**Kick-off: two-station welding positioner with a six-axis robot arm**

Our customers are contract welders who build tube frames in batches. Their welding robots stand idle while work is loaded. They need a machine that welds at one station while an operator loads the other. We plan 60 a year.

**Work**
- Up to 450 kg a station, with its centre of gravity up to 100 mm off the turning axis. The other station may be empty.
- Up to 1.45 m long, sweeping a circle of up to 1.35 m as it turns.
- Loading is always from the same side, by hand or crane, with the turning axis no higher than 1.05 m.

**Motion**
- The stations change places within 10 s once the arm is clear. The ends of the work return within 0.5 mm.
- Each station gives its work half a turn within 4 s.
- The arm carries 12 kg on an ISO 9409-1-50-4-M6 flange, and its torch reaches seams along the whole work.
- No axis may drop its load when the power fails.

**Welding**
- Wire welding at 350 A, from a 300 mm spool to EN ISO 544. The current must not pass through any bearing.
- The loading operator is shielded from direct arc light up to 1.8 m above the floor.

**Site**
- Floor space of 5 by 4 m with the arm parked and the largest work turning. M20 floor anchors, 400 V three-phase.
- No more than 2,200 kg in all, without the customer's load.
- Two shifts, with an exchange about every five minutes, among spatter and grinding dust.

We are a steel fabrication shop. Our milling machine can't take weldments the size of this machine's frame, so no accuracy may depend on machining them whole.

The designer's answer:

**What the loads ask for**

A full station off its axis needs 450 × 9.81 × 0.1 = 441 N m to hold. One full and one empty station tilt whatever carries them both. The largest work, 675 mm in radius and 725 mm in half length, also sets how far apart the stations must stand.

**How the stations change places**

Two fixed positioners beside the arm would need no exchange drive, but the operator would load from two sides. A wheel about a horizontal axis loads from one side. With 100 mm for its middle, its stations stand 775 mm off centre, so one full station pulls with 450 × 9.81 × 0.775 = 3.4 kN m when the stations stand level, and the work sweeps up to about 2.9 m.

I turn the stations about a vertical axis, where gravity asks for no driving torque. The station axes lie 1,040 mm either side of it and 950 mm high. With the stations in place, the nearest fixed parts, the end stops, lie about 752 mm from a station axis; during an exchange the base deck's corners pass at 684 mm. On a base 660 mm deep, with a deck nearly square at its corners, they would pass at 627, inside the largest work's 675. So the base is 530 mm deep, and its deck's corners are cut off. The frame is an H: one cross beam, two side beams, and a headstock and tailstock for each station, with 1,716 mm between faceplates.

**Keeping the H stiff**

One full station, its load outboard, twists each half of the cross beam with 225 × 9.81 × 1.14 = 2.5 kN m. The beam is a closed box, 300 by 366 mm, of 6 mm S235 with an 8 mm lid. Over its free 720 mm it twists about 0.0001 rad, or 0.1 mm at a station, before the joints and bearings give. An open channel of the same plate has less than a thousandth of that torsion constant. The side beams are boxes too, 260 by 366 mm.

**Joints that never see the mill**

Milled joint faces are ruled out, and bolts drawn over uneven faces would pull the frame crooked. So each large joint stands 2 mm open on four M8 set screws and is lined up against snug bolts. Steel-filled epoxy is then injected behind a foam dam. Once it is hard the bolts are tightened and the dowel holes reamed through both sides. The arm's foot is bedded in the same way. Smaller pieces, such as the headstock plates and the turning disc, are still machined.

**The exchange drive**

A hollow cycloidal reducer, 356:1, carries the frame on its own bearings. With one station full and its load outboard it takes 450 × 9.81 × 1.14 = 5.0 kN m of tilt, which must be confirmed when it is ordered. Its 1.8 kW motor gives 11.5 × 356 × 0.8 = 3,275 N m; the reducer is rated at 3,136. At 23 degrees a second half a turn takes 7.8 s. Allowing 4,000 kg m² for frame and loads, the ramps add 0.5 s.

An open gear would need a locking pin to take out its play. Here the lost motion is 1 arcminute, or 0.3 mm at a station's axis, so I drew no pin, but the work's corners move more than they may.

**The stations**

The fixture's tube frame, about 48 kg and 100 mm below the axis, adds 47 N m to the load's 441, and its cheeks and pads about 7. A 153:1 reducer rated at 780 N m turns it, with a 1.3 kW motor. With about 280 N m to spare and all the work's mass at the edge of its circle, 450 × 0.675² = 205 kg m², half a turn at 59 degrees a second takes 3.05 + 0.75 = 3.8 s.

A fixture held rigidly at both ends would force any welding error into the reducer. At the headstock it hangs on an 8 mm S355 ring, which drives without play but can tilt. By estimate, 0.3 degrees of error puts 0.6 kN m on a reducer that bears 2.2. The tailstock shaft slides 4 mm out and 3 mm in, in a self-aligning bearing.

Phenolic insulators, with bushes and dowel liners of glass epoxy, separate each faceplate from its spindle. Two brushes a station carry the current off: 350 A over 2 × 10 cm² is 17.5 A/cm².

**The arm, axis by axis**

The arm stands 2,400 mm from the exchange axis on a welded pedestal, which puts its shoulder at 1,092 mm. For a seam at the work's end, turned to its highest point, the wrist lies 1,316 mm from the shoulder; the links reach 690 + 858 = 1,548 mm.

I take the 12 kg load 100 mm beyond the flange, and the link masses as estimates.

- Arm 1 is upright and only accelerates: 980 N m on about 135 kg m² gives 7 rad/s².
- Arm 2 needs about 850 N m at full stretch and has 1,020.
- Arm 3 needs about 270 and has 410.
- Arm 4 needs about 32 with the wrist bent square, and has 71.
- Arm 5 needs about 31 and has 35.
- Arm 6, with the load 100 mm off its axis, needs 12 and has 15.

Cycloidal reducers drive the first three axes and strain-wave units the wrist. Their output bearings carry the links, with a second bearing across the wrist fork. Arm 2's motor runs at 2,775 rpm at full speed, where 1.8 kW gives only about 550 N m continuously. At their full speeds arm 5 and arm 6 are short too, with about 23 and 8 N m. Fast moves with the load held far out must be brief.

**Making 60 a year**

Plates are cut by laser and welded, which asks for flat pieces and simple bends. The arm's hollow links are sand cast, with draft, cores and 3 mm of stock on machined faces: grey iron for base and turret, ductile iron for the lower arm, A356 from the elbow outward, where mass costs torque. The forearm is 6061 pipe between turned ends. Covers and cable guides of awkward shape are sintered in PA12, which needs no mould. Motors, reducers, bearings, clamps, wire feeder, collision sensor and welding head are bought.

**Cables through turning joints**

The frame turns only half a turn and back, so slip rings aren't needed. Its leads rise through the hollow reducer and twist over about half a metre below a rubber grip. The arm's leads do the same through arm 1; those for arm 3 to 6 then run in a split sleeve outside the lower arm, where they can be changed with their plugs on.

**Assembly and service**

The exchange drive is built on the bench and lowered through the base's deck. The disc follows, then cross beam, side beams and housings, each stage bedded before the next. Spindles are built into their housings first. Cables go in before covers and fixtures, and the arm is built from its base outward. Two holes in the turning disc reach the drive's screws from above. Each bed has a release agent on one face, so joints can be parted.

**Check against the brief**

- **450 kg, 100 mm off axis:** met on torque, about 500 of 780 N m. With the work hanging upside down, each of its four clamps must hold at least 450 × 9.81 / 4 = 1.1 kN, more if the load is off centre; their rating is to be asked of the supplier. The exchange reducer's tilt rating is to be confirmed.
- **Work size:** met; 1,649 mm between the fixture's cheeks, 751 mm free radius at the stations. For a round frame of full size to pass during an exchange, the base deck's corners must lie less than 1,040 − √(675² − 265²) = 419 mm from the exchange axis; they lie at 409. The clamps are set for a frame 500 mm wide, so other work needs them placed anew.
- **Loading side and height:** met, one side, 950 mm. But the frame sweeps through the operator's place at each exchange, and nothing in the model keeps people out. A fence and an interlocked light barrier must be designed before release, and fitted into the 5 by 4 m.
- **Exchange in 10 s:** met by calculation, 8.3 s, which leaves 1.7 s for the pin below.
- **Return within 0.5 mm:** missed at the outer corners of the largest work. Lost motion gives 0.37 mm where the turning axis meets the work's ends, but 0.54 mm at a corner 1,862 mm out. A tapered pin must lock the disc in both places, true to 0.03 mm at its rim: that is 0.03 × 1,862 / 280 = 0.2 mm at the corner, and leaves 0.3 mm for the play of the station's own drive and for the frame's tilt as the other station is filled or emptied, which the pin can't hold. These two must be added up first. The pin's drive, its seats in the disc and the room for them beside the exchange drive are still to be worked out. The whole frame is to be tested.
- **Half a turn in 4 s:** met by calculation, 3.8 s at worst.
- **12 kg and the flange:** the load is met at rated torque, with arm 5 the tightest; arms 2, 5 and 6 can't give that torque continuously at full speed, so their mean torque over a weld cycle must be calculated. The flange has the standard's holes and pilot. It is 84 mm across where it covers the reducer, 21 more than the standard's 63, so its last 6 mm are turned down to that.
- **Reach:** met for distance; torch angles are to be tried on real seams.
- **Power failure:** every motor has a spring brake. They must hold 3.2 N m at a station and 7.7 N m at arm 2; to be tested.
- **350 A clear of bearings:** met by insulation while it is clean, 3 mm under each faceplate. Brush and grinding dust can bridge its rim, so a cover or a cleaning interval has to be settled; brush heating to be tested.
- **Spool:** met, on a 50 mm spindle.
- **Arc screen:** missed below the beams. It reaches 2,010 mm, and rubber strips on the wings' posts close the 10 mm slits beside the side beams, but light passes under the beams, below 767 mm. Curtains there must turn with the frame, clear the floor and the anchors, and still close against the base; how is to be worked out. Neither they nor the pin are in the model that follows; both hold up its release, as do the fence and the light barrier.
- **Floor space:** met for the machine alone, about 4.7 by 3.7 m with the largest work and the arm parked sideways.
- **Anchors and supply:** M20 anchors met, with 16 holes of 22 mm. The control cabinet, which has to feed the 400 V and 200 V motors from the site's supply, and the welding source are still to be chosen; neither is counted in the floor space or the mass, so with the pin, the curtains, the operator's fence, the machine's cables and hoses and 15 kg of wire they may weigh 2,200 − 2,002 = 198 kg and must stand in the corners that are left.
- **Mass:** adding up the parts, without cables and hoses, gives about 2,002 kg, which stays inside only if the cabinet and the welding source keep to the 198 kg above; to be weighed.
- **Two shifts in dust:** to be tested. The reducers are sealed, and guards close the gaps at the exchange drive and arm 1. About 48,000 exchanges a year make cable twist the first life test.
- **60 a year without a large mill:** met for the mill, as the large joints are bedded. The number isn't shown yet: hours for welding and assembly, and four beddings one after another in each machine, are to be set against it. The price is a wait for resin at every large joint.

design.py (build123d, millimetres) builds the pieces and their assembly, and ends with product, the parts list, where each made piece names the folder of its shop programs. Part 1 of 7:

FILE: design.py
"""Two-station H-frame welding positioner, 450 kg a station, with a six-axis welding arm on a pedestal."""
import math
from bisect import bisect
from collections import namedtuple
from functools import cache
from itertools import accumulate, combinations

from build123d import *


def ring(count, circle, start=0, at=(0, 0)):
    """Places on a bolt circle."""
    turns = [math.radians(start + 360 * k / count) for k in range(count)]
    return [(at[0] + circle / 2 * math.cos(t), at[1] + circle / 2 * math.sin(t)) for t in turns]


def grid(xs, ys):
    return [(x, y) for x in xs for y in ys]


def four(x, y, at=(0, 0)):
    return grid((at[0] - x, at[0] + x), (at[1] - y, at[1] + y))


# ---------------------------------------------------------------- standards
PITCH = {3: 0.5, 4: 0.7, 5: 0.8, 6: 1, 8: 1.25, 10: 1.5, 12: 1.75, 16: 2}
CLEAR = {3: 3.4, 4: 4.5, 5: 5.5, 6: 6.6, 8: 9, 10: 11, 12: 13.5, 16: 17.5, 20: 22}
CAP_HEAD = {3: (5.5, 2.5), 4: (7, 3), 5: (8.5, 4), 6: (10, 5), 8: (13, 6), 10: (16, 8), 12: (18, 10), 16: (24, 14)}  # ISO 4762: head, key
BUTTON_HEAD = {4: (7.6, 2.2, 2.5), 5: (9.5, 2.75, 3), 6: (10.5, 3.3, 4), 8: (14, 4.4, 5)}  # ISO 7380: head, height, key
HEXAGON = {12: (18, 7.5, 10.8), 16: (24, 10, 14.8)}  # ISO 4017 and 4032: flats, head, nut
KEY = {8: (3, 1.2), 14: (5, 2), 22: (6, 2.5)}  # DIN 6885: width, height over the shaft
PLAY, WIDE_PLAY = 0.04, 0.1  # a pilot is so much under its H7 seat; a turned one over 100 across
PRESS = 0.02  # an N7 seat is so much under its bearing
LEAD = 0.5  # lead-in chamfer of seats
DOWEL_L, SLIP = {4: 12, 5: 14, 8: 24, 10: 30, 12: 40}, 0.02  # ISO 2338 m6 dowels: pressed into one piece, and the hole in the other is so much wider
# The weldments are too large to be faced on the mill. Each joint between them is held open on four set screws, lined up against its snug and waxed bolts, and only then filled:
# steel-filled epoxy is injected through a port, behind a foam dam, until it stands in the vents. Once it is hard the set screws are eased, the bolts tightened and the dowels reamed in.
BED, DAM, BED_PORT, BED_JACK = 2, 4, 6.5, (8, 25)  # the gap, the dam's width, port and vents, and the set screws
ZERO_D = 7  # a gauge pinned into two such holes sets an arm axis to its zero
GREASE_L = 12  # M8 thread of each grease inlet and outlet
BEND_R = 3.3  # a lead's bends, in diameters
LIMITER, LIMITER_T, LIMITER_PLAY = {4: (6, 8), 5: (7, 10)}, 1, 0.3  # flanged steel sleeves take the screws' preload off the nylon covers: body and flange, the flange's height, the room round the body

# ---------------------------------------------------------------- bought drives
Servo = namedtuple("Servo", "title frame length spigot spigot_l circle screw flange_t shaft shaft_l grams")
SERVO_1800 = Servo("1.8 kW 400 V 11.5 Nm", 130, 207, 110, 6, 145, 8, 12, 22, 58, 11000)
SERVO_1300 = Servo("1.3 kW 400 V 8.3 Nm", 130, 189, 110, 6, 145, 8, 12, 22, 58, 9000)
SERVO_400 = Servo("400 W 200 V 1.27 Nm", 60, 126, 50, 3, 70, 5, 6, 14, 30, 1700)
SERVO_200 = Servo("200 W 200 V 0.64 Nm", 60, 108, 50, 3, 70, 5, 6, 14, 30, 1400)
SERVO_100 = Servo("100 W 200 V 0.32 Nm", 40, 106, 30, 2.5, 46, 4, 5, 8, 25, 700)
# A reducer's origin is the seat face of its flange, its output points to +z. case and holes: (screws, circle, thread). dowel: in the output's bolt circle. sleeve: (outside, bore, back end).
Reducer = namedtuple("Reducer", "title ratio flange flange_t spigot spigot_l body split out output case holes dowel sleeve hollow offset grams")
RV_320 = Reducer("hollow cycloidal reducer size 320C 356:1", 356, 440, 30, 380, 45, 378, 16, 85, 330, (16, 410, 12), (16, 280, 12), 12, (40, 22, -66), 110, 125, 79500)
RV_80 = Reducer("cycloidal reducer size 80E 153:1", 153, 222, 20, 188, 15, 186, 16, 68, 160, (12, 204, 8), (8, 130, 10), 10, (40, 22, -38), 0, 0, 13000)
RV_120 = Reducer("hollow cycloidal reducer size 120C 107:1", 107, 290, 20, 250, 17, 248, 16, 56, 210, (12, 270, 10), (8, 170, 12), 10, (40, 22, -38), 56, 100, 20500)
RV_110 = Reducer("cycloidal reducer size 110E 111:1", 111, 244, 20, 206, 17, 204, 16, 75, 180, (12, 226, 10), (8, 146, 12), 10, (40, 22, -38), 0, 0, 17400)
RV_40 = Reducer("cycloidal reducer size 40E 105:1", 105, 190, 20, 158, 17, 156, 16, 59, 134, (12, 175, 8), (8, 104, 10), 8, (40, 22, -38), 0, 0, 9300)
WAVE_32 = Reducer("hollow strain wave reducer size 32 80:1", 80, 164, 22, 120, 12, 124, 14, 40, 100, (8, 146, 6), (8, 72, 6), 5, (40, 25, -34), 22, 0, 3600)
WAVE_25 = Reducer("flat strain wave reducer size 25 80:1", 80, 110, 10, 80, 9, 86, 8, 28, 64, (8, 98, 4), (6, 36, 5), 4, (14, 0, -32), 0, 0, 1200)
WAVE_17 = Reducer("strain wave reducer size 17 70:1", 70, 86, 12, 58, 8, 64, 10, 36, 56, (6, 74, 4), (4, 44, 5), 4, (16, 8, -12), 0, 0, 680)
STAND_OFF, INDEX_STAND_OFF = 45, 73  # from a cycloidal reducer's seat to its motor's flange
PILOT_L = 3  # an output flange enters its link so far
SEAL = (40, 55, 8)  # DIN 3760 shaft seal
SEAL_SEAT, SLEEVE_HOLE, MOTOR_SEAT = 16, 44, 7  # depths from the motor's face, and the hole behind the seal
CORD, GROOVE_W, GROOVE_DEPTH = 2, 3, 1.6
FACE_RING, INDEX_RING, FACE_GROOVE = (66, 3), (120, 3), (5, 1.4)  # O-rings round the hollow reducers' cable ways: bore, cord; their groove: width, depth
PULLEY_D, PULLEY_RIM, PULLEY_L, BELT_W, BELT_T = 37.1, 42, 22, 9, 2  # HTD 5M, 24 teeth

# ---------------------------------------------------------------- positioner base
PAD, PAD_T, PAD_AT = (180, 90), 15, (262, 380)
FLOOR_X, FLOOR_Y, FLOOR_CUT, FLOOR_T = 425, 450, 105, 20
FLOOR_HATCH = (560, 460)
# The levelling screws bear on steel plates that the site lays; the pads are then grouted and the M20 anchors drawn tight.
JACK_AT, ANCHORS_AT = (-30, 25), grid((-67, 67), (-8,))  # on a pad, outward; one anchor each side of the rib
JACKS, ANCHORS = ([p for x, y in places for p in four(PAD_AT[0] + x, PAD_AT[1] + y)] for places in ([JACK_AT], ANCHORS_AT))
BASE_Z, KNEE_Z, DECK_Z, DECK_T = PAD_T + FLOOR_T, 150, 685, 25
FACING = 1  # milled off a plate where a reducer, a faceplate or the work sits
UNDER_DECK = DECK_Z - DECK_T
FOOT_X, SHOULDER_X, BASE_Y, BASE_WALL = 420, 320, 265, 10
BASE_RIBS, RIB_FOOT, RIB_HEAD = (-275, 0, 275), 177, 18
DECK_X, DECK_Y, DECK_CUT, DECK_HOLE = 328, 300, 55, 480  # the largest work swings past the deck's corners
CABLE_TUBE, CABLE_TUBE_SCREWS = (73, 79, 145), grid((0,), (-52, 52))  # bore, outside, length
RISER_LANES, RISER_LEADS = [*ring(8, 50, -67.5)[:4], (0, 6)], (12, 8, 5, 17, 6)  # to each side beam: motor, encoder, switch, welding return, earth
END_T, END_R, END_INSET = 8, 12, 2
END_LEGS = (KNEE_Z - BASE_Z, math.hypot(FOOT_X - SHOULDER_X, UNDER_DECK - KNEE_Z))
END_ANGLES = (math.degrees(math.atan2(FOOT_X - SHOULDER_X, UNDER_DECK - KNEE_Z)),)
HATCH, HATCH_AT, HATCH_LAP, SKIN_T = (440, 470), 268, 35, 2
HATCH_SCREWS = [p for p in grid((-205, 0, 205), (-220, 0, 220)) if any(p)]
PANEL, PANEL_T, PANEL_AT, PANEL_SCREWS, PANEL_WINDOW = 180, 3, (-140, 200), four(76, 76), (150, 160, 25)  # socket panel
SOCKETS, SOCKET_D, SOCKET_FLATS, SOCKET_TAIL = grid((-52, 0, 52), (-6,)), 32, 36, 24  # M32 x 1.5 panel sockets
POWER_AT, POWER_CUT, POWER_SCREWS = (0, -52), (82, 35), four(51.5, 16)  # cut-out and screws of a heavy-duty rectangular connector of size 16B
POWER_FLANGE, POWER_HOUSING = (113, 43, 4), (93, 43, 28)
BOARD, BOARD_T, BOARD_AT, BOARD_HOLES, STANDOFF_D, STANDOFF_L = (110, 58), 1.6, (0, 48), four(50, 24), 4.2, 10
EARTH_AT, LUG_L, LUG_T = (-66, 40), 14, 1.5  # protective earth
BOARD_PLUGS = (-45, 0), (12, -24), (12, 22)  # 24 V in, brakes out, release signals in

# ---------------------------------------------------------------- index axis
# The frame stands on the output of one cycloidal reducer, whose own bearings carry it. Its lost motion of 1 arcmin is 0.3 at a station's axis.
INDEX_D, INDEX_FLANGE, INDEX_BODY, INDEX_WALL = 540, (29, 64), 474, 12  # the housing's flange, its faces over the reducer's seat, and the cup that hangs through the deck
INDEX_BOLTS, INDEX_DOWELS, INDEX_GREASE, INDEX_WAY = ring(12, 510, 15), ring(2, 510, 30), grid((-75,), (-130, 130)), 80
INDEX_JACKS, INDEX_WEIR = ring(4, 510, 60), 300  # the resin runs both ways round from the port, to a vent on each side of the weir
INDEX_PORTS = [ring(1, 510, INDEX_WEIR + turn)[0] for turn in (180, -1.5, 1.5)]
INDEX_Z = DECK_Z + BED - INDEX_FLANGE[0]
GUARD_H, GUARD_SCREW_Z, GUARD_SCREWS, GUARD_GAP = 52, 19, (0, 90, 180, 270), 1
DISC_D, DISC_T, DISC_HOLE, DISC_ACCESS = 560, 25, 90, 22
DISC_Z = INDEX_Z + RV_320.out - PILOT_L
STOP_X, STOP_Y, STOP_BAR, STOP_L, STOP_SCREWS, BUFFER_Z = 299, -77, (40, 50), 110, (42, 86), 26
EAR_X = 310  # the disc's ear, its striker and the stops keep out of the stations' working radius
BUFFER, STRIKER = (50, 50), (40, 50, 43)
POINTER_AT, SIGHT_LUG = (-180, -285), 24
WASHER_D, WASHER_T = 68, 8

# ---------------------------------------------------------------- frame
STATION_X, STATION_Z, ROLL = 1040, 950, 49
BEAM_H, BEAM_WALL = 366, 6
BEAM_TOP, BEAM_BOTTOM = STATION_Z + BEAM_H / 2, STATION_Z - BEAM_H / 2
CROSS_W, CROSS_LID, CROSS_RIBS = 300, 8, (-600, -200, 200, 600)
JOINT, JOINT_T, JOINT_HOLE, JOINT_BOLTS, JOINT_DOWELS = (526, BEAM_H + 16), 20, 170, grid((-182, 182), (-150, -50, 50, 150)), grid((-182, 182), (0,))
SHOE, SHOE_BOLTS, SHOE_DOWEL = (70, 370), grid((185,), (-155, -55, 55, 155)), (185, 0)
JOINT_JACKS, JOINT_PORTS = four(230, 150), [(210, -178), (-210, 183), (210, 183)]  # the port lies low and the vents at the top
SHOE_JACKS, SHOE_PORTS = grid((185,), (-105, 105)), grid((185,), (-175, 175))
TERMINAL, TERMINAL_SCREWS, FRAME_JUNCTION_AT, RETURN_BUS_AT = (104, 36, 44), (-40, 40), (-30, 145), (-10, -133)  # inside each web of the cross beam
BEAM_IN, BEAM_OUT, BEAM_END, SIDE_RIBS = 950, 1210, 831, (-680, -230, 230, 680)
BEAM_W, BEAM_Y, CROSS_END = BEAM_OUT - BEAM_IN, (BEAM_IN + BEAM_OUT) / 2, BEAM_IN - 2 * JOINT_T - BED
FLANGE_T, FLANGE_W, FLANGE_H, FLANGE_BOLTS, FLANGE_WINDOW = 15, 270, 474, grid((-95, 0, 95), (-212, 212)), (170, 250)
TAPPED_FLANGE_T, FLANGE_HOLE, FLANGE_WASHER, FLANGE_DOWELS = 20, 20, (17, 30, 3), [(47, 212), (-47, -212)]
FLANGE_JACKS, FLANGE_PORTS = four(121, 212), [(47, -218), (-54, 225), (-40, 225)]
ADJUST_GAP, LEDGE, LEDGE_SCREWS = 4, (50, 200), grid((FLANGE_T + BED + TAPPED_FLANGE_T / 2,), (-65, 65))
EYES = grid((-737, 737), (BEAM_Y,))
LID, LID_SCREWS, HAND_HOLE = (305, 235), grid((-140, 140), (-103, 0, 103)), (250, 190, 25)
HALF_LENGTH, HALF_WIDTH, HOUSING_H, CUT_X, CUT_Z = 1235, 1215, 388, 100, 86
HOUSING_X = BEAM_END + FLANGE_T + BED + TAPPED_FLANGE_T
MOUNT_T, RIM_T, RIM_W, WRAP_T, WRAP_R = 25, 6, 32, 5, 6
RIM_Y = HALF_WIDTH - SKIN_T - RIM_T
WRAP_W = RIM_Y - BEAM_IN - MOUNT_T
CUT_ANGLE = math.degrees(math.atan2(CUT_Z, CUT_X))
WRAP_LEGS = (HALF_LENGTH - CUT_X - HOUSING_X, math.hypot(CUT_X, CUT_Z), HOUSING_H - 2 * CUT_Z, math.hypot(CUT_X, CUT_Z), HALF_LENGTH - CUT_X - HOUSING_X)
WRAP_ANGLES = (CUT_ANGLE, 90 - CUT_ANGLE, 90 - CUT_ANGLE, CUT_ANGLE)
COVER_SCREWS = [(-155, 0), *((x, s * z) for x, z in ((-155, 162), (-24, 177), (112, 156), (178, 57)) for s in (-1, 1))]  # from the station axis
DATUM_Y, DATUM_PLATE = 1180, (40, 80, 3)
LEVEL_PAD = (40, 30, 4)  # on each housing, over the station's axis
DRAIN_SCREWS = grid((155,), (135, 205))  # they close two holes under each tailstock
FRAME_EARTH = (-130, -110)  # inside each headstock
VENT, VENTS = (8, 150), range(50, 240, 30)  # under the station motors

# ---------------------------------------------------------------- stations
GAP, FACEPLATE_D, FACEPLATE_T, FACEPLATE_BORE, FACEPLATE_HOLES = 1716, 350, 25, 50, ring(8, 220)
ADAPTER_D, ADAPTER_SCREWS, ADAPTER_GREASE = 236, ring(6, 218), grid((0,), (-80, 80))
STATION_OUT = RV_80.out - FACING
# A faceplate's screws are drawn to 30 kN each: 86 MPa on the bushes' collars, and 2340 N m by friction. Two dowels in insulating liners carry the 1960 N m peak even without it.
INSULATOR_D, INSULATOR_T, BUSH, BUSH_SEAT = 170, 3, (10.2, 13, 27, 2), (28, 17.5)  # under each faceplate; its screws' bushes: bore, sleeve, collar and the collar's height
BUSH_WASHER, LINER_SEAT, LINER_L, LINER_PLAY = (10.5, 25, 4), 16, 16, 0.25  # DIN 7349; a dowel's liner finds its place on the dowel, and is potted there in epoxy
BRUSH, BRUSH_BOX, BRUSH_WINDOW = (40, 25), (46, 31, 3), (47, 32, 3)  # an IEC 60136 copper-graphite brush, along and across its track; its holder, and the window for that
BRUSH_AT, BRUSH_SCREWS, SENSOR_AT = (0, -157), grid((-34, 34), (-157,)), (0, 130)
TAIL_D, TAIL_HOLE, TAIL_BOLTS, TAIL_FLANGE_T = 55, 84, four(65, 65), 20  # flange bearing UCF 211
TAIL_BALLS, TAIL_RING_S, TAIL_RING_B = -MOUNT_T - 25, 22.2, 55.6  # its balls run 25 off the mounting face; its inner ring starts 22.2 before them and is 55.6 wide
TAIL_RING = (TAIL_BALLS + TAIL_RING_S, TAIL_BALLS + TAIL_RING_S - TAIL_RING_B)
TAIL_FLOAT = (4, 3)  # the shaft slides so far out and in, for the length of the fixture and its growth
FIXTURE_W, FIXTURE_TOP, FIXTURE_TUBE, FIXTURE_BARS, CHEEK_X, CHEEK_T = 670, -50, (50, 100, 4), (-250, 250), 190, 14
# At the headstock the fixture hangs on a steel ring, fast to the faceplate at two opposite pads and to the cheek at the two between. It turns the fixture without play, but tilts
# at about 2 kN m a degree: a cheek that is welded 0.3 degrees out of square puts 0.6 kN m on the reducer, which bears 2.2, and 120 MPa in the ring.
FLEX_RING, FLEX_T, FLEX_PAD, FLEX_SCREWS, FLEX_DOWELS = (184, 312), 8, (36, 15), FACEPLATE_HOLES[::2], ring(4, 276)  # bore and outside; a pad's width and height
FLEX_H, DRIVE_CHEEK_T = FLEX_T + 2 * FLEX_PAD[1], 15
FIXTURE_L, FIXTURE_Z = GAP - CHEEK_T - DRIVE_CHEEK_T - FLEX_H, FIXTURE_TOP - FIXTURE_TUBE[1] / 2
CHEEK_BOLTS, CHEEK_DOWELS, CHEEK_WASHER = [FACEPLATE_HOLES[k] for k in (0, 1, 3, 4)], ring(16, 220)[1:8:6], (13, 24, 2.5)
WORK, WORK_TUBE, CLAMP_X, CLAMP_SCREWS = (500, 900), 40, 305, four(16, 22.5)
CLAMP_PAD, CLAMP_PAD_T, CLAMP_PAD_X = (120, 70), 11, 270  # the work rests on the pads, under the clamps
WORK_PIN = (12, 10, 6, 6)  # DIN 6321: head, its height, shank, its length; a round and a flattened pin locate the work
CLAMP_REACH, CLAMP_ARM = CLAMP_X - (WORK[0] - WORK_TUBE) / 2, (56, 70)

# ---------------------------------------------------------------- screen
SWING, SCREEN_TOP, WING_BOTTOM, SCREEN_TUBE, SCREEN_SHEET = 1725, 2010, 725, (25, 50, 2), 1.5
POSTS, POST_FOOT, POST_FOOT_T, POST_SCREWS, GUSSET = (-830, 0, 830), (130, 100), 8, four(48, 34), (48, 160)
WING_PLATE, WING_PLATE_Z, WING_SCREWS, WING_SHIM = (110, 56), (-150, 150), four(40, 15), 4  # the shims are chosen to fill the gap
POST_HOLE, WING_HOLE = 16, 12  # wide holes under thick washers take up the weldments' tolerances
POST_WASHER, WING_WASHER = (8.4, 23, 4), (6.4, 17, 3)  # DIN 6340
POST_Z, WING_Y, RAIL_Z = BEAM_TOP + POST_FOOT_T, BEAM_OUT + WING_SHIM + BEAM_WALL, SCREEN_TOP - SCREEN_TUBE[1]
WING_W = SWING - WING_Y - 2 * SCREEN_TUBE[1]
SHEET_Z, SKIRT_T, SKIRT_LAP = POST_Z + 6, 3, 20  # a rubber skirt keeps the arc's light from passing under the sheets
LAP_Y, LAP_W, LAP_SCREWS = 1000, 40, range(1200, RAIL_Z, 185)

# ---------------------------------------------------------------- pedestal
ARM_X, PEDESTAL_H, PEDESTAL_FLOOR, PEDESTAL_CUT, PEDESTAL_TOP = -2400, 672, 315, 105, 226
COLUMN, COLUMN_T, FIN_FOOT, FIN_HEAD, FIN_TOE = 131, 10, 303, 220, 40
COLUMN_H, COLUMN_MOUTH = PEDESTAL_H - BED - FLOOR_T - DECK_T, 230
ARM_BOLTS, ARM_DOWELS = four(182, 182), [(200, 140), (-200, -140)]
ARM_JACKS, ARM_WEIR = four(150, 202), 145
ARM_PORTS = [ring(1, 490, ARM_WEIR + turn)[0] for turn in (180, -1.5, 1.5)]

# ---------------------------------------------------------------- arm. Links are drawn in side view: x along the link, z toward the motors' side
SHOULDER_AT, LOWER_L, ELBOW_UP, FOREARM_L, WRIST_L = (200, 420), 690, 175, 840, 150
LEAN, DROOP, BEND = 15, 40, 125  # lower arm from upright, forearm from level, the wrist's range each way
STOCK, CAST_R = 3, 4  # on the castings' machined faces, and in the index housing's corners
BASE_R, BASE_H, BASE_FLANGE, BASE_FLANGE_T, BASE_SHELL = 212, 188, 220, 18, 10
BASE_RIM, BASE_RIM_Z, BASE_DECK_Z, BASE_NECK, BASE_WINDOW, FRAME_L, FRAME_WALL = 410, 212, 168, -265, 120, 50, 5
LUG, LUG_ANGLE, LUG_NOTCH, LUG_NOTCHES = (180, 226, 115), 77, (50, 12, 15), (-38, 38)  # a notch's width, depth and height, in the lug's top edge
FRAME_SCREWS, FRAME_STUD = grid((32,), (-52, 33, 68)), (11, 64)  # in both sides of the socket frame, for a plug guard
BAND_H, BAND_SCREW_Z, BAND_SCREWS = 51, 12, tuple(range(15, 360, 30))
TURRET_Z, TURRET_R, TURRET_RIM, TURRET_FLAT = 245, 215, 263, 188
TURRET_TOP = TURRET_Z + STAND_OFF
ARM_STOP_X, ARM_STOP, ARM_STOP_SCREWS, STRIKER_X, ARM_BUFFER = -243, (40, 64, 50), (-17, 17), 243, (48, 38)
J1_ZERO, J2_ZERO, J3_ZERO, J4_ZERO, J5_ZERO, J6_ZERO = (-124, 124), (100, 100), (-130, 22), (180, 242), (0, -52), (91, 137)  # from each axis, or along it
J1_GREASE, J3_GREASE, ZERO_BOSS_Z = [(-22, 108), (70, 75)], grid((-73, 73), (0,)), 96  # inlet and outlet
BARREL_R, BARREL_TIP, BARREL_Z, J2_SEAT, J2_POCKET, FILLER_X = 136, 118, 70, -25, 101, 86
J2_SHROUD_SCREWS, EYE_X = ring(8, 222, 22.5), 215
J2_STOP_AT, J2_STOP, J2_STOP_STUD, J2_BUFFER = (-96, 142), (38, 48), (12, 19), (36, 15)  # the lower arm meets this post's buffer 2 degrees behind its range, before it reaches the hoses
HOOD_X, HOOD_W, HOOD_H, HOOD_SCREWS, JUNCTION_X = (-258, -100), 160, 54, grid((-118,), (-66, 66)), -160
HOOD_GRIP, CAP_GRIP, CHEEK_GRIP = 8, 8, 6  # under the screws of hood, elbow cap and cheek covers
TURRET_EARTH = (-130, -46)  # under the hood
# Through arm 1: power, signal, welding cable (70 mm2), gas hose, control lead and earth. Each hangs in a loop down the pedestal, and twists over 0.7 to 0.8 m of its rising leg.
TRUNK, TRUNK_GRIP_T = ((4, -14, 20), (-16, 3, 12), (10, 11, 17), (-6, 19, 8), (-5, 8, 8), (-15, 14, 6)), 8  # x, y, diameter
LOOP_X, LOOPS = -100, ((98, -560), (55, -500), (-85, -590), (12, -525), (-15, -525), (32, -480))  # y and bottom
# The harness for arm 3 to 6 runs outside the lower arm in a slit corrugated sleeve. Its clamps and glands are split too, so it is laid and changed with its plugs on.
SLEEVE_D, SLEEVE_R, HARNESS_LANES, HARNESS_HOLES = 34, 105, [*ring(8, 21), (0, 0)], (7, 12)  # the sleeve and its bends; the holes of the glands' rubber grips
GLAND_D, GLAND_FLATS, GLAND_TAIL, GLAND_GRIP, GLAND_L, GLAND_PLATE_T = 40, 46, 14, 8, 28, 3  # M40 x 1.5
GLAND_AT, GLAND_H, GLAND_LEGS, GLAND_W, GLAND_SCREWS = (-55, 77), 35, (37, 64), 60, grid((12,), (-20, 20))  # on the turret
HOSE_D, HOSE_R, HOSE_LANES = 26, 75, ((0, 4.5), (5, -7.5), (-5, -7.5))  # welding cable, gas hose and control lead are taped into one bundle
HOSE_EYE, HOSE_EYE_H, HOSE_POST_H = (27, 35, 14), 19.5, 88  # bore, outside and width of the eyes that the hoses slide in, and the height of their middles
TURRET_EYE, ELBOW_EYE_X, POST_AT = (5, 170), -20, 63
LINER, LINER_RIM = (50, 55.2, 31, 71), (61.4, 2)  # in the hollow reducer: bore, outside, length below and above its rim's top
SPOOL_AT, SPOOL_D, SPOOL_W, SPOOL_BORE, GUIDE_ANGLE = (131, 479), 300, 103, 50.5, 165  # EN ISO 544 spool D 300: bore 50.5 to 53, width 100 to 103
SPOOL_Z, SPINDLE_D, SPINDLE_TIP, FELT, FELT_T, WASHER_FLANGE = 12, 50, 24, (46, 66), 4, 5  # a spring presses a felt ring on the spool and brakes it
SPRING_WIRE, SPRING_D, SPRING_COILS, SPRING_FREE, SPRING_FITTED = 3, 45, 2.5, 29, 21
SPRING_Z = SPOOL_Z + SPOOL_W + FELT_T + WASHER_FLANGE
SPINDLE_L = SPRING_Z + SPRING_FITTED
STAND_T, STAND_R, STAND_Z, STAND_SCREWS = 8, 10, (86, 255), [(96, 102), (96, 140), (124, 116)]
STAND_LEGS = (STAND_Z[1] - STAND_Z[0], 256)
GUIDE_L, GUIDE_SCREWS, GUIDE_T, CONDUIT_D = 222, (62, 98), 6, 14
LOWER_Z, LOWER_H, LOWER_WALL, HUB_UNDER = -195, 98, 7, 74
LOWER_ROWS = [(x, a, b, -STOCK, z, 5, -STOCK) for x, a, b, z in (
    (-130, -130, 130, 90), (15, -128, 130, 90), (90, -96, 128, 90), (170, -58, 125, 89), (400, -34, 128, 86), (575, -32, 128, 87), (635, -63, 126, 90), (680, -82, 122, 90), (792, -82, 122, 90))]
LOWER_ENDS = dict(start=(130, "z"), end=(102, "z"))
LOWER_RIBS, LOWER_WINDOWS, CORE_PRINTS, CORE_PRINT = (130, 590), (176, 130), (190, 535), (30, 48, 6)  # a closed box, open only at its hubs and core prints
HUB_COVERS = (-140, 268), (462, 800)
DRESS_CLAMPS, DRESS_CLAMP, DRESS_CLAMP_SCREWS, DRESS_EYE_Y = grid((305, 425), (45,)), (30, 104, 21), grid((0,), (-46, 46)), 22  # between the covers; a clamp's half
BRACKET_LEGS, BRACKET_W, BRACKET_T, BRACKET_AT, BRACKET_SCREWS = (78, 240), 80, 6, (145, 10), grid((14, 44), (-20, 20))
BRACKET_Z, BRACKET_FLAT = 88.5, (BRACKET_W + 4, 110, 9)  # milled on the elbow housing
FEEDER, FEEDER_AT, FEEDER_Y, FEEDER_SCREWS = (120, 170, 110), 175, -20, four(40, 25)  # on the bracket's upright
LOWER_SCREWS = [(-118, 0), (0, 118), (0, -117), (250, 114), (250, -35), (480, 116), (480, -25), (690, 110), (778, 20)]
ELBOW_R, ELBOW_TIP, ELBOW_Z, J3_SEAT, J3_POCKET, ELBOW_STEP = 118, 111, 60, -41, 86, 91
BOX_X, BOX_H, BOX_W, BOX_N, BOX_FRONT = (-48, 195), 164, 180, 7, 24
BOX_SCREWS, J3_SHROUD_SCREWS = four(67, 74), [ring(12, 196)[k] for k in (0, 6, 8, 10)]
WINDOW, WINDOW_X, WINDOW_LAP, WINDOW_Z, WINDOW_SCREWS = (88, 92), 18, 13, 88, four(51, 40)
GROMMET_AT, GROMMET_HOLE, HARNESS_AT = (0, -31), 26, (12, 18)
J4_PLATE_T, J4_OFFSET, CAP_X, CAP_SCREWS, CAP_WALL = 10, 50, -110, four(64, 35), 2.5
J4_SOCKET_R, J4_SOCKET_TURN, WRIST_PLUG_L = 49, 21, 58
J4_SOCKET, J4_SHAFT, J4_BORE, J4_SLEEVE, CABLE_SLEEVE, SLEEVE_GRIP = ring(1, 2 * J4_SOCKET_R, 90 + J4_SOCKET_TURN)[0], (-82, 190), 21, -86.5, (16, 18), 10
BRIDGE_H, BRIDGE_T, BRIDGE_SCREWS, BRIDGE_THROAT = 32, 7, grid((-30, 30), (0,)), (15.2, 2.5)  # the throat's bore and the radius of its mouth
SADDLE, SADDLE_H, TIE = (14, 13), 36, (3.6, 1.2, 47.3)  # the wrist's leads are tied down half way to their socket; the tie's width, thickness and reach
J4_SLIDE, J4_SLOT, NUT_BAR_T, J4_EARTH = 1.5, 6, 8, (46, 8)  # the motor slides so far each way to tighten its belt
J4_FLATS, FLAT_L, FLAT_DEPTH = (-63.5, 169), 10, 0.5  # under the set screws
TUBE_D, TUBE_WALL, TUBE_X, TUBE_SCREW, TUBE_SCREWS, COLLAR_D, TUBE_GRIP = 114.3, 6, (250, 545), 12, tuple(range(0, 360, 45)), 124, 24
TUBE_RINGS = (TUBE_X[0] + TUBE_SCREW, TUBE_X[1] - TUBE_SCREW)
TUBE_DOWELS, NECK_DOWEL = (22.5, 202.5), (0, 35)
FORK_X, FORK_Z, FORK_GAP, FORK_THROAT, NECK_D, NECK_PILOT, NECK_SCREWS = -220, 60, 47, -108, 150, 44, ring(6, 70)
FORK_ROWS = [(x, -y, y, -65, 65, n, 0) for x, y, n in ((FORK_X - STOCK - 1, 76, 3.5), (-195, 85, 5), (-100, 86, 6), (-10, 86, 6), (86, 86, 6))]
J5_MOTOR_X, J5_PLATE, J5_PLATE_T, J5_PLATE_SCREWS = -150, (76, 118), 6, four(24, 50)
CHEEK_ROWS = [(x, -y, y, 0, 46, 4, 0) for x, y in ((-218, 72), (-190, 78), (-145, 77), (-108, 66), (-72, 50), (-40, 66), (-8, 78), (80, 78))]
CHEEK_ENDS, CHEEK_SCREWS = dict(start=(14, "flat"), end=(78, "z")), [*grid((-202,), (-54, 54)), *grid((20,), (-63, 63))]
TRUNNION_PILOT, TRUNNION_SCREWS, TRUNNION_BORE = 56, ring(4, 70, 45), 27
TRUNNION_BEARING, J5_BEARING, WRIST_WAY = (34, 44), (35, 55), 47  # bearing 6907, and the hole below it
J5_SEAT = J5_BEARING[1] - PRESS  # a tighter seat would close the thin ring's play
J5_LINER, J5_GRIP, J5_LEADS = (22, 26, 68), (46, 54), ((7, 6), (-1.5, 4.5))  # bore, outside and top; the grip in it; x and diameter of the arm 6 motor's leads
COIL_R, COIL_ZS, CLIP_AT, CLIP_SCREW = 52, (88, 80), (-98, 22), (0, 11)  # those leads coil under the cheek cover as far as a clip
WRIST_LID, WRIST_LID_AT, WRIST_WINDOW, WRIST_LID_SCREWS = (70, 56, 6), (-17, -62), (48, 36, 8), four(30, 20)  # under the arm 6 motor's sockets
WRIST_Z, WRIST_NOSE, WRIST_ROOM, J6_PILOT, J6_SEAT, J6_MOTOR = 44, 84, 29, 62, 98, 80
WRIST_ROWS = [(-92, -70, 70, -47, 47, 4, 0), (-35, -70, 70, -47, 47, 4, 0), (15, -66, 66, -47, 47, 4, 0), (55, -51, 51, -45, 45, 3, 0), (WRIST_NOSE + STOCK + 0.5, -44, 44, -43, 43, 2.2, 0)]
TOOL_D, TOOL_FACE, TOOL_PILOT, TOOL_SCREWS, TOOL_DOWEL = 84, (63, 6), 31.5, ring(4, 50, 45), (0, 25)  # ISO 9409-1-50-4-M6; the face's width and height
MOUNT_BLOCK, HEAD_SCREWS, NOZZLE_AT = (80, 77), four(28, 32), (108, -215)
SIDE_ROD, SIDE_ARM = (85, 14, -105, -5), (30, 8, -66)  # beside the nozzle, for a seam sensor: how far out, its diameter and ends; its arm's height, thickness and place
MOUNT_L, MOUNT_SINK, MOUNT_WASHER, SENSOR_SCREWS = 20, 9, (6.4, 12, 1.6), four(31, 31)  # the block is an insulating mount and a collision sensor
HEAD_INLET, WIRE_WAY = (24, 186), (5, 120)  # the wire's liner in the head: its bore and bends

# ---------------------------------------------------------------- turned pieces: half sections as (radius, z, chamfer)
END_WASHER = [(CLEAR[12] / 2, 0), (WASHER_D / 2, 0, LEAD), (WASHER_D / 2, WASHER_T, LEAD), (13.5, WASHER_T), (CLEAR[12] / 2, WASHER_T - 6.75)]
EYE_BOSS = [(8, -24), (16, -24, 1), (16, 0), (22, 0), (22, 6, LEAD), (8, 6)]
DATUM_PIN = [(0, -18), (4, -18, 0.8), (4, 0), (7, 0), (7, 6, LEAD), (4, 6), (4, 28), (1.5, 38), (0, 38)]
ZERO_POINTER = [(0, -16), (5, -16, 1), (5, 0), (10, 0), (10, 36), (1, 48), (0, 48)]
SHOULDER_STOP = [(0, -J2_STOP_STUD[1]), (J2_STOP_STUD[0] / 2, -J2_STOP_STUD[1], 1.2), (J2_STOP_STUD[0] / 2, 0), (J2_STOP[0] / 2, 0, LEAD), (J2_STOP[0] / 2, J2_STOP[1], LEAD), (0, J2_STOP[1])]
ADAPTER_SHOULDER, ADAPTER_GROOVE = 2 * FACING - MOUNT_T, -19.5
MOTOR_ADAPTER = [(SLEEVE_HOLE / 2, -RV_80.spigot_l - 1, LEAD), ((RV_80.spigot - WIDE_PLAY) / 2, -RV_80.spigot_l - 1, LEAD), ((RV_80.spigot - WIDE_PLAY) / 2, ADAPTER_SHOULDER), (ADAPTER_D / 2, ADAPTER_SHOULDER, LEAD),
                 (ADAPTER_D / 2, -STAND_OFF, 1), (SERVO_1300.spigot / 2, -STAND_OFF, LEAD), (SERVO_1300.spigot / 2, MOTOR_SEAT - STAND_OFF), (SEAL[1] / 2, MOTOR_SEAT - STAND_OFF, LEAD),
                 (SEAL[1] / 2, SEAL_SEAT - STAND_OFF), (SLEEVE_HOLE / 2, SEAL_SEAT - STAND_OFF)]
TAIL_SHOULDER, TAIL_END = TAIL_RING[0] + TAIL_FLOAT[0], TAIL_RING[1] - TAIL_FLOAT[1]
TAIL_SHAFT = [(0, TAIL_END), ((TAIL_D - 0.02) / 2, TAIL_END, 1), ((TAIL_D - 0.02) / 2, TAIL_SHOULDER), (35, TAIL_SHOULDER, 1), (35, STATION_OUT - 26), (39, STATION_OUT - 22),
              ((RV_80.output - WIDE_PLAY) / 2, STATION_OUT - 22, 1), ((RV_80.output - WIDE_PLAY) / 2, STATION_OUT, 1), (0, STATION_OUT)]
TUBE_BORE, TUBE_SEAT, HUB_X = TUBE_D - 2 * TUBE_WALL, 103.5, BOX_X[1] + WAVE_32.out
TUBE_SPIGOT = (TUBE_SEAT - WIDE_PLAY) / 2
FOREARM_TUBE = [(TUBE_SEAT / 2, TUBE_X[0], LEAD), (TUBE_D / 2, TUBE_X[0]), (TUBE_D / 2, TUBE_X[1]), (TUBE_SEAT / 2, TUBE_X[1], LEAD), (TUBE_SEAT / 2, TUBE_X[1] - TUBE_GRIP - 2), (TUBE_BORE / 2, TUBE_X[1] - TUBE_GRIP - 3),
                (TUBE_BORE / 2, TUBE_X[0] + TUBE_GRIP + 3), (TUBE_SEAT / 2, TUBE_X[0] + TUBE_GRIP + 2)]
SLEEVE_SEAT = CABLE_SLEEVE[1] + 0.05
TUBE_HUB = [(SLEEVE_SEAT / 2, 0, LEAD), (WAVE_32.output / 2, 0), (WAVE_32.output / 2, -PILOT_L, LEAD), (COLLAR_D / 2, -PILOT_L, 1), (COLLAR_D / 2, TUBE_X[0] - HUB_X, 1), (TUBE_SPIGOT, TUBE_X[0] - HUB_X),
            (TUBE_SPIGOT, TUBE_X[0] - HUB_X + TUBE_GRIP, 1), (42.5, TUBE_X[0] - HUB_X + TUBE_GRIP, LEAD), (42.5, 12), (CABLE_SLEEVE[0] / 2, 12, LEAD), (CABLE_SLEEVE[0] / 2, SLEEVE_GRIP), (SLEEVE_SEAT / 2, SLEEVE_GRIP)]
NECK_L = FOREARM_L + FORK_X - TUBE_X[1]
FORK_NECK = [(15, -PILOT_L, LEAD), ((NECK_PILOT - PLAY) / 2, -PILOT_L, LEAD), ((NECK_PILOT - PLAY) / 2, 0), (NECK_D / 2, 0, 1), (NECK_D / 2, 8), (66, 30), (COLLAR_D / 2, 52), (COLLAR_D / 2, NECK_L, 1),
             (TUBE_SPIGOT, NECK_L), (TUBE_SPIGOT, NECK_L + TUBE_GRIP, 1), (42.5, NECK_L + TUBE_GRIP, LEAD), (42.5, 14), (15, 14, LEAD)]
JOURNAL = (J5_BEARING[0] - 0.03) / 2
TRUNNION = [(TRUNNION_BORE / 2, TRUNNION_BEARING[0], 1), (JOURNAL, TRUNNION_BEARING[0], LEAD), (JOURNAL, TRUNNION_BEARING[1]), (20, TRUNNION_BEARING[1]), (20, FORK_GAP), ((TRUNNION_PILOT - PLAY) / 2, FORK_GAP, LEAD),
            ((TRUNNION_PILOT - PLAY) / 2, FORK_Z), (42, FORK_Z), (42, FORK_Z + 6, LEAD), (TRUNNION_BORE / 2, FORK_Z + 6, 1)]
J6_PLATE = [(SERVO_100.spigot / 2, J6_MOTOR, LEAD), ((J6_PILOT - PLAY) / 2, J6_MOTOR, LEAD), ((J6_PILOT - PLAY) / 2, WRIST_NOSE), (WAVE_17.flange / 2, WRIST_NOSE, LEAD), (WAVE_17.flange / 2, J6_SEAT, LEAD),
            (WAVE_17.spigot / 2, J6_SEAT, LEAD), (WAVE_17.spigot / 2, J6_SEAT - WAVE_17.spigot_l - 0.5), (SERVO_100.spigot / 2, J6_SEAT - WAVE_17.spigot_l - 0.5)]
J6_OUT = J6_SEAT + WAVE_17.out
TOOL_FLANGE = [(9, J6_OUT), (WAVE_17.output / 2, J6_OUT), (WAVE_17.output / 2, J6_OUT - PILOT_L, LEAD), (33.5, J6_OUT - PILOT_L), (33.5, 118, LEAD), (TOOL_D / 2, 118, 1), (TOOL_D / 2, WRIST_L - TOOL_FACE[1], 1), (TOOL_FACE[0] / 2, WRIST_L - TOOL_FACE[1]), (TOOL_FACE[0] / 2, WRIST_L, LEAD),
               (TOOL_PILOT / 2, WRIST_L, LEAD), (TOOL_PILOT / 2, WRIST_L - 6), (9, WRIST_L - 6)]
SPINDLE = [(0, 0), (34, 0, 1), (34, SPOOL_Z, 1), (SPINDLE_D / 2, SPOOL_Z), (SPINDLE_D / 2, SPOOL_Z + SPOOL_W - 5, 1), (SPINDLE_TIP / 2, SPOOL_Z + SPOOL_W - 5), (SPINDLE_TIP / 2, SPINDLE_L, 1), (0, SPINDLE_L)]
SPRING_GUIDE = SPRING_D - 2 * SPRING_WIRE - 1
BRAKE_WASHER = [(SPINDLE_TIP / 2 + 0.25, -WASHER_FLANGE, LEAD), (FELT[1] / 2, -WASHER_FLANGE, LEAD), (FELT[1] / 2, 0, LEAD), (SPRING_GUIDE / 2, 0), (SPRING_GUIDE / 2, SPRING_FITTED - 1, 1), (SPINDLE_TIP / 2 + 0.25, SPRING_FITTED - 1, LEAD)]


# ---------------------------------------------------------------- sketches and features
def level(z):
    return Plane.XY.offset(z)


def under(z):
    """The face at z that looks down; x stays, y is mirrored."""
    return Plane((0, 0, z), (1, 0, 0), (0, 0, -1))


def facing(origin, normal, x_dir=None):
    return Plane(origin, x_dir or ((0, 1, 0) if normal[0] else (1, 0, 0)), normal)


def radial(angle, radius, z):
    """The plane that touches a cylinder about z and looks outward."""
    way = Vector(math.cos(math.radians(angle)), math.sin(math.radians(angle)), 0)
    return Plane(way * radius + Vector(0, 0, z), (0, 0, 1), way)


def shape(points, radius=0):
    """A polygon, with round corners if asked."""
    face = Face(Wire.make_polygon(points))
    face = face if face.normal_at().Z > 0 else Face(Wire.make_polygon(points[::-1]))
    return face.fillet_2d(radius, face.vertices()) if radius else face


def oblong(w, h, radius=0, at=(0, 0)):
    return shape([(at[0] + i * w / 2, at[1] + j * h / 2) for i, j in ((-1, -1), (1, -1), (1, 1), (-1, 1))], radius)


def octagon(x, y, cut, radius=0):
    return shape([(x - cut, -y), (x, cut - y), (x, y - cut), (x - cut, y), (cut - x, y), (-x, y - cut), (-x, cut - y), (cut - x, -y)], radius)


def round_face(d, at=(0, 0)):
    return Face(Wire.make_circle(d / 2, Plane((*at, 0))))


def mirrored(half):
    """A half outline on the +x side, and its mirror image."""
    return [*half, *((-x, y) for x, y in half[::-1])]


def corners(profile):
    """A turned profile with its chamfers drawn out."""
    out = []
    for before, here, after in zip([profile[-1], *profile], profile, [*profile[1:], profile[0]]):
        for other in (before, after) if len(here) > 2 else ():
            share = here[2] / math.dist(here[:2], other[:2])
            out.append((here[0] + (other[0] - here[0]) * share, here[1] + (other[1] - here[1]) * share))
        out += [here] * (len(here) == 2)
    return out


def half_section(profile):
    return Face(Wire.make_polygon([(r, 0, z) for r, z in corners(profile)]))


def sleeve_section(bore, outside, z0, z1):
    return half_section([(bore / 2, z0), (outside / 2, z0), (outside / 2, z1), (bore / 2, z1)])


def pad(face, z0, z1, plane=Plane.XY, mode=Mode.ADD):
    """Extrudes a sketch between two levels of a plane."""
    extrude(plane.offset(z0) * face, z1 - z0, dir=plane.z_dir, mode=mode)


def pocket(face, z0, z1, plane=Plane.XY):
    pad(face, z0, z1, plane, Mode.SUBTRACT)


def sink(plane, points, profile):
    """Holes of one profile, from a face inward."""
    tool = Solid.revolve(half_section([(0, 0), *profile, (0, profile[-1][1])] if profile[-1][0] else [(0, 0), *profile]), 360, Axis.Z)
    add([plane.location * Pos(*p) * tool for p in points], mode=Mode.SUBTRACT)


def drill(plane, points, d, depth):
    sink(plane, points, [(d / 2, 0), (d / 2, -depth)])


def counterbore(plane, points, thread, head_depth, depth):
    wide = (CAP_HEAD[thread][0] + (1 if thread < 8 else 2)) / 2
    sink(plane, points, [(wide, 0), (wide, -head_depth), (CLEAR[thread] / 2, -head_depth), (CLEAR[thread] / 2, -depth)])


def limiter_seat(plane, points, thread, head_depth, depth):
    """A counterbore in plastic for a flanged sleeve, on which the screw's head bears at that depth."""
    (body, flange), floor = LIMITER[thread], head_depth + LIMITER_T
    narrow, wide = (body + LIMITER_PLAY) / 2, flange / 2 + LIMITER_PLAY
    sink(plane, points, [(wide, 0), (wide, -floor), (narrow, -floor), (narrow, -depth)])


def core_of(thread):
    return math.floor((thread - PITCH[thread]) * 10 + 0.51) / 10


def tap(plane, points, thread, depth):
    """Blind tapped holes: the thread, two pitches of core hole, and the drill's point."""
    core, floor = core_of(thread) / 2, depth + 2 * PITCH[thread]
    sink(plane, points, [(thread / 2, 0), (thread / 2, -depth), (core, -depth), (core, -floor), (0, -floor - 0.6 * core)])


def ream(plane, points, d, depth):
    """Blind reamed holes, with the drill's point below."""
    core = round(d - 0.2, 1) / 2
    sink(plane, points, [(d / 2, 0), (d / 2, -depth), (core, -depth), (core, -depth - 0.5), (0, -depth - 0.5 - 0.6 * core)])


def dowel_depth(d):
    return DOWEL_L[d] / 2 + 1


def grease_way(plane, points, through):
    """Tapped for a nipple or a plug, and drilled on into the reducer's chamber."""
    sink(plane, points, [(4, 0), (4, -GREASE_L), (core_of(8) / 2, -GREASE_L), (core_of(8) / 2, -through)])


def bed_ways(plane, jacks, ports, through):
    """Tapped holes for the set screws that hold a bedded joint open, and the resin's port and vents."""
    drill(plane, jacks, BED_JACK[0], through)
    drill(plane, ports, BED_PORT, through)


def turned(point, angle):
    return tuple(Vector(point).rotate(Axis.Z, angle))[:2]


def flipped(points):
    """The same places, seen from the other side of a plate."""
    return [(x, -y) for x, y in points]


def seat(plane, d, depth, at=(0, 0)):
    """An H7 seat with its lead-in."""
    sink(plane, [at], [(d / 2 + LEAD, 0), (d / 2, -LEAD), (d / 2, -depth)])


def case_holes(reducer):
    return ring(*reducer.case[:2], 180 / reducer.case[0])


def output_holes(reducer):
    count, circle, _ = reducer.holes
    return ring(count, circle, 180 / count if count > 4 else 22.5)


def output_dowel(reducer, x=0):
    return ring(2 if reducer is RV_80 else 1, reducer.holes[1], at=(x, 0))


def motor_holes(servo, at=(0, 0)):
    return ring(2 if servo.frame < 50 else 4, servo.circle, 45, at)


def motor_seat(plane, at=(0, 0), thread_l=16):
    """Spigot seat, seal seat and tapped holes for a servo with a 130 flange."""
    seat(plane, SERVO_1300.spigot, MOTOR_SEAT, at)
    seat(plane.offset(-MOTOR_SEAT), SEAL[1], SEAL_SEAT - MOTOR_SEAT, at)
    drill(plane, [at], SLEEVE_HOLE, STAND_OFF)
    tap(plane, motor_holes(SERVO_1300, at), SERVO_1300.screw, thread_l)


def reducer_seat(plane, reducer, thread_l=18):
    seat(plane, reducer.spigot, reducer.spigot_l + 1)
    tap(plane, case_holes(reducer), reducer.case[2], thread_l)


def key_section(shaft, extra=0):
    wide, high = KEY[shaft]
    return oblong(shaft / 2 + high + extra, wide, at=((shaft / 2 + high + extra) / 2, 0))


def legs_of(legs, angles):
    """The outside face of each leg of a folded sheet, from its corner on; z points into the metal."""
    x, z, turn, planes = 0, 0, 0, []
    for leg, angle in zip(legs, (0, *angles)):
        turn += math.radians(angle)
        planes.append(Plane((x, 0, z), (math.cos(turn), 0, math.sin(turn)), (-math.sin(turn), 0, math.cos(turn))))
        x, z = x + leg * math.cos(turn), z + leg * math.sin(turn)
    return planes


def folded(legs, angles, thick, radius):
    """The section of a folded sheet, on the XZ plane."""
    planes, sides = legs_of(legs, angles), []
    backs = [0, *((radius + thick) * math.tan(math.radians(a) / 2) for a in angles), 0]
    for z in (0, thick):
        ends = [[p.from_local_coords((x, 0, z)) for x in (backs[k], legs[k] - backs[k + 1])] for k, p in enumerate(planes)]
        sides.append([Edge.make_line(*e) for e in ends] + [Edge.make_tangent_arc(a[1], p.x_dir, b[0]) for a, b, p in zip(ends, ends[1:], planes)])
    caps = [Edge.make_line(p.from_local_coords((x, 0, 0)), p.from_local_coords((x, 0, thick))) for p, x in ((planes[0], 0), (planes[-1], legs[-1]))]
    return Face(Wire.combine(sides[0] + sides[1] + caps)[0])

def drop(centre, radius, rear, front):
    """A barrel's outline: a circle, and tangents to two feet. Counter-clockwise, the arc runs from the front foot's tangent to the rear's."""
    def touch(foot, side):
        reach, way = math.dist(foot, centre), math.atan2(foot[1] - centre[1], foot[0] - centre[0])
        return way + side * math.acos(radius / reach)
    a, b = touch(front, 1), touch(rear, -1)
    at = lambda t: (centre[0] + radius * math.cos(t), centre[1] + radius * math.sin(t))
    arc = Edge.make_three_point_arc(at(a), at(a + (b - a) % (2 * math.pi) / 2), at(b))
    return Face(Wire([Edge.make_line(rear, front), Edge.make_line(front, at(a)), arc, Edge.make_line(at(b), rear)]))


def housing_outline(inset=0, radius=WRAP_R + WRAP_T):
    """An end housing seen from the side, about its station axis."""
    root, tip, high = HOUSING_X - STATION_X + inset, HALF_LENGTH - STATION_X - inset, HOUSING_H / 2 - inset
    long, short = (inset * math.tan(math.radians(a) / 2) for a in WRAP_ANGLES[:2])
    half = [(root, -high), (HALF_LENGTH - STATION_X - CUT_X - long, -high), (tip, CUT_Z - HOUSING_H / 2 + short)]
    face = shape([*half, *((x, -y) for x, y in half[::-1])])
    return face.fillet_2d(radius, [v for v in face.vertices() if inset or v.X > root + 1])


# ---------------------------------------------------------------- lofted bodies
def section(x, y0, y1, z0, z1, n, mid, slope, side):
    """The outline across X at x: y0 to y1 wide at height mid, z0 to z1 high. n: 2 an ellipse, 3 full, 6 nearly square; (above, below) if they differ. Both halves lean in from mid by slope, the draft."""
    y, half, edges = (y0 + y1) / 2, (y1 - y0) / 2, []
    for high, power in zip((z1 - mid, z0 - mid), n if isinstance(n, tuple) else (n, n)):
        if abs(high) < 1e-6:
            edges.append(Edge.make_line((x, y1, mid), (x, y0, mid)))
            continue
        lean = min(slope * abs(high), 0.6 * half)
        turns = [k * math.pi / 400 for k in range(401)]
        rise = [abs(math.sin(t)) ** (2 / power) if 0 < k < 400 else 0 for k, t in enumerate(turns)]
        fine = [Vector(x, y + (half - lean * r) * math.copysign(abs(math.cos(t)) ** (2 / power), math.cos(t)), mid + high * r) for t, r in zip(turns, rise)]
        run = [0, *accumulate((b - a).length for a, b in zip(fine, fine[1:]))]
        spots = [(bisect(run, s := run[-1] * k / 12) - 1, s) for k in range(1, 12)]
        points = [fine[0], *(fine[i] + (fine[i + 1] - fine[i]) * ((s - run[i]) / (run[i + 1] - run[i])) for i, s in spots), fine[-1]]
        ways = [Vector(0, -lean, way * high).normalized() * (run[-1] / 12) for way in (1, -1)]
        edges.append(Edge.make_spline(points, ways, parameters=list(range(13)), scale=False))
    return Wire([edges[side < 0], Edge.make_line((x, y0, mid), (x, y1, mid))] if side else edges)


def rounded(s, depth, how):
    """Rows that close the end s over depth: a "dome", a barrel about "y" or "z" (which narrows at its tip, for draft), or "flat" with an edge of that radius."""
    x, y0, y1, z0, z1, n, mid = s
    y, out = (y0 + y1) / 2, []
    for f in (0.12, 0.2, 0.3, 0.4, 0.5, 0.6, 0.7, 0.8, 0.87, 0.93, 0.97, 0.99, 1):
        fy, fz = {"dome": (f, f), "y": (1, f), "z": (f, 1 - (1 - f) ** 4 * 1.3), "flat": (1, 1)}[how]
        edge = abs(depth) * (1 - f) * (how == "flat")
        out.append((x + depth * (1 - math.sqrt(1 - f * f)), y + (y0 - y) * fy + edge, y + (y1 - y) * fy - edge, mid + (z0 - mid) * fz + edge, mid + (z1 - mid) * fz - edge, n, mid))
    return out


def even(rows):
    """Rows at even steps, on curves that pass through the given ones and never overshoot them: a loft through uneven sections bulges."""
    flat = [(*r[:5], *(r[5] if isinstance(r[5], tuple) else (r[5], r[5])), r[6]) for r in rows]
    steps = [math.hypot(b[0] - a[0], max(abs(v - u) for u, v in zip(a[1:5], b[1:5]))) for a, b in zip(flat, flat[1:])]
    rates = [[(v - u) / h for u, v in zip(a, b)] for a, b, h in zip(flat, flat[1:], steps)]
    slopes = [rates[0], *([2 * p * q / (p + q) if p * q > 0 else 0 for p, q in zip(a, b)] for a, b in zip(rates, rates[1:])), rates[-1]]
    out, count = [], min(max(round(sum(steps) / 15), 20), 40)
    for i in range(count):
        s, k = i * sum(steps) / (count - 1), 0
        while k < len(steps) - 1 and s > steps[k]:
            s, k = s - steps[k], k + 1
        t, h = s / steps[k], steps[k]
        r = [(1 + 2 * t) * (1 - t) ** 2 * a + t * (1 - t) ** 2 * h * p + t * t * (3 - 2 * t) * b + t * t * (t - 1) * h * q for a, b, p, q in zip(flat[k], flat[k + 1], slopes[k], slopes[k + 1])]
        out.append((*r[:5], (r[5], r[6]), r[7]))
    return out


def laid(rows, wall, start, end, past):
    rows = [(*r[:5], r[5] if len(r) > 5 else 2.5, r[6] if len(r) > 6 else (r[3] + r[4]) / 2) for r in rows]
    if wall:
        slope = lambda k, i: (rows[min(k + 1, len(rows) - 1)][i] - rows[max(k - 1, 0)][i]) / (rows[min(k + 1, len(rows) - 1)][0] - rows[max(k - 1, 0)][0])
        rows = [(r[0], *(r[i] + wall * math.hypot(1, slope(k, i)) * (1 if i % 2 else -1) for i in range(1, 5)), *r[5:]) for k, r in enumerate(rows)]
    for way, how in ((1, start), (-1, end)):
        first, rest = (rows[0], rows[1:]) if way > 0 else (rows[-1], rows[-2::-1])
        first = (first[0] + way * (wall if how else -past * bool(wall)), *first[1:])
        rows = ((rounded(first, way * max(how[0] - wall, 1), how[1]) if how else [first]) + rest)[::way]
    return even(rows)
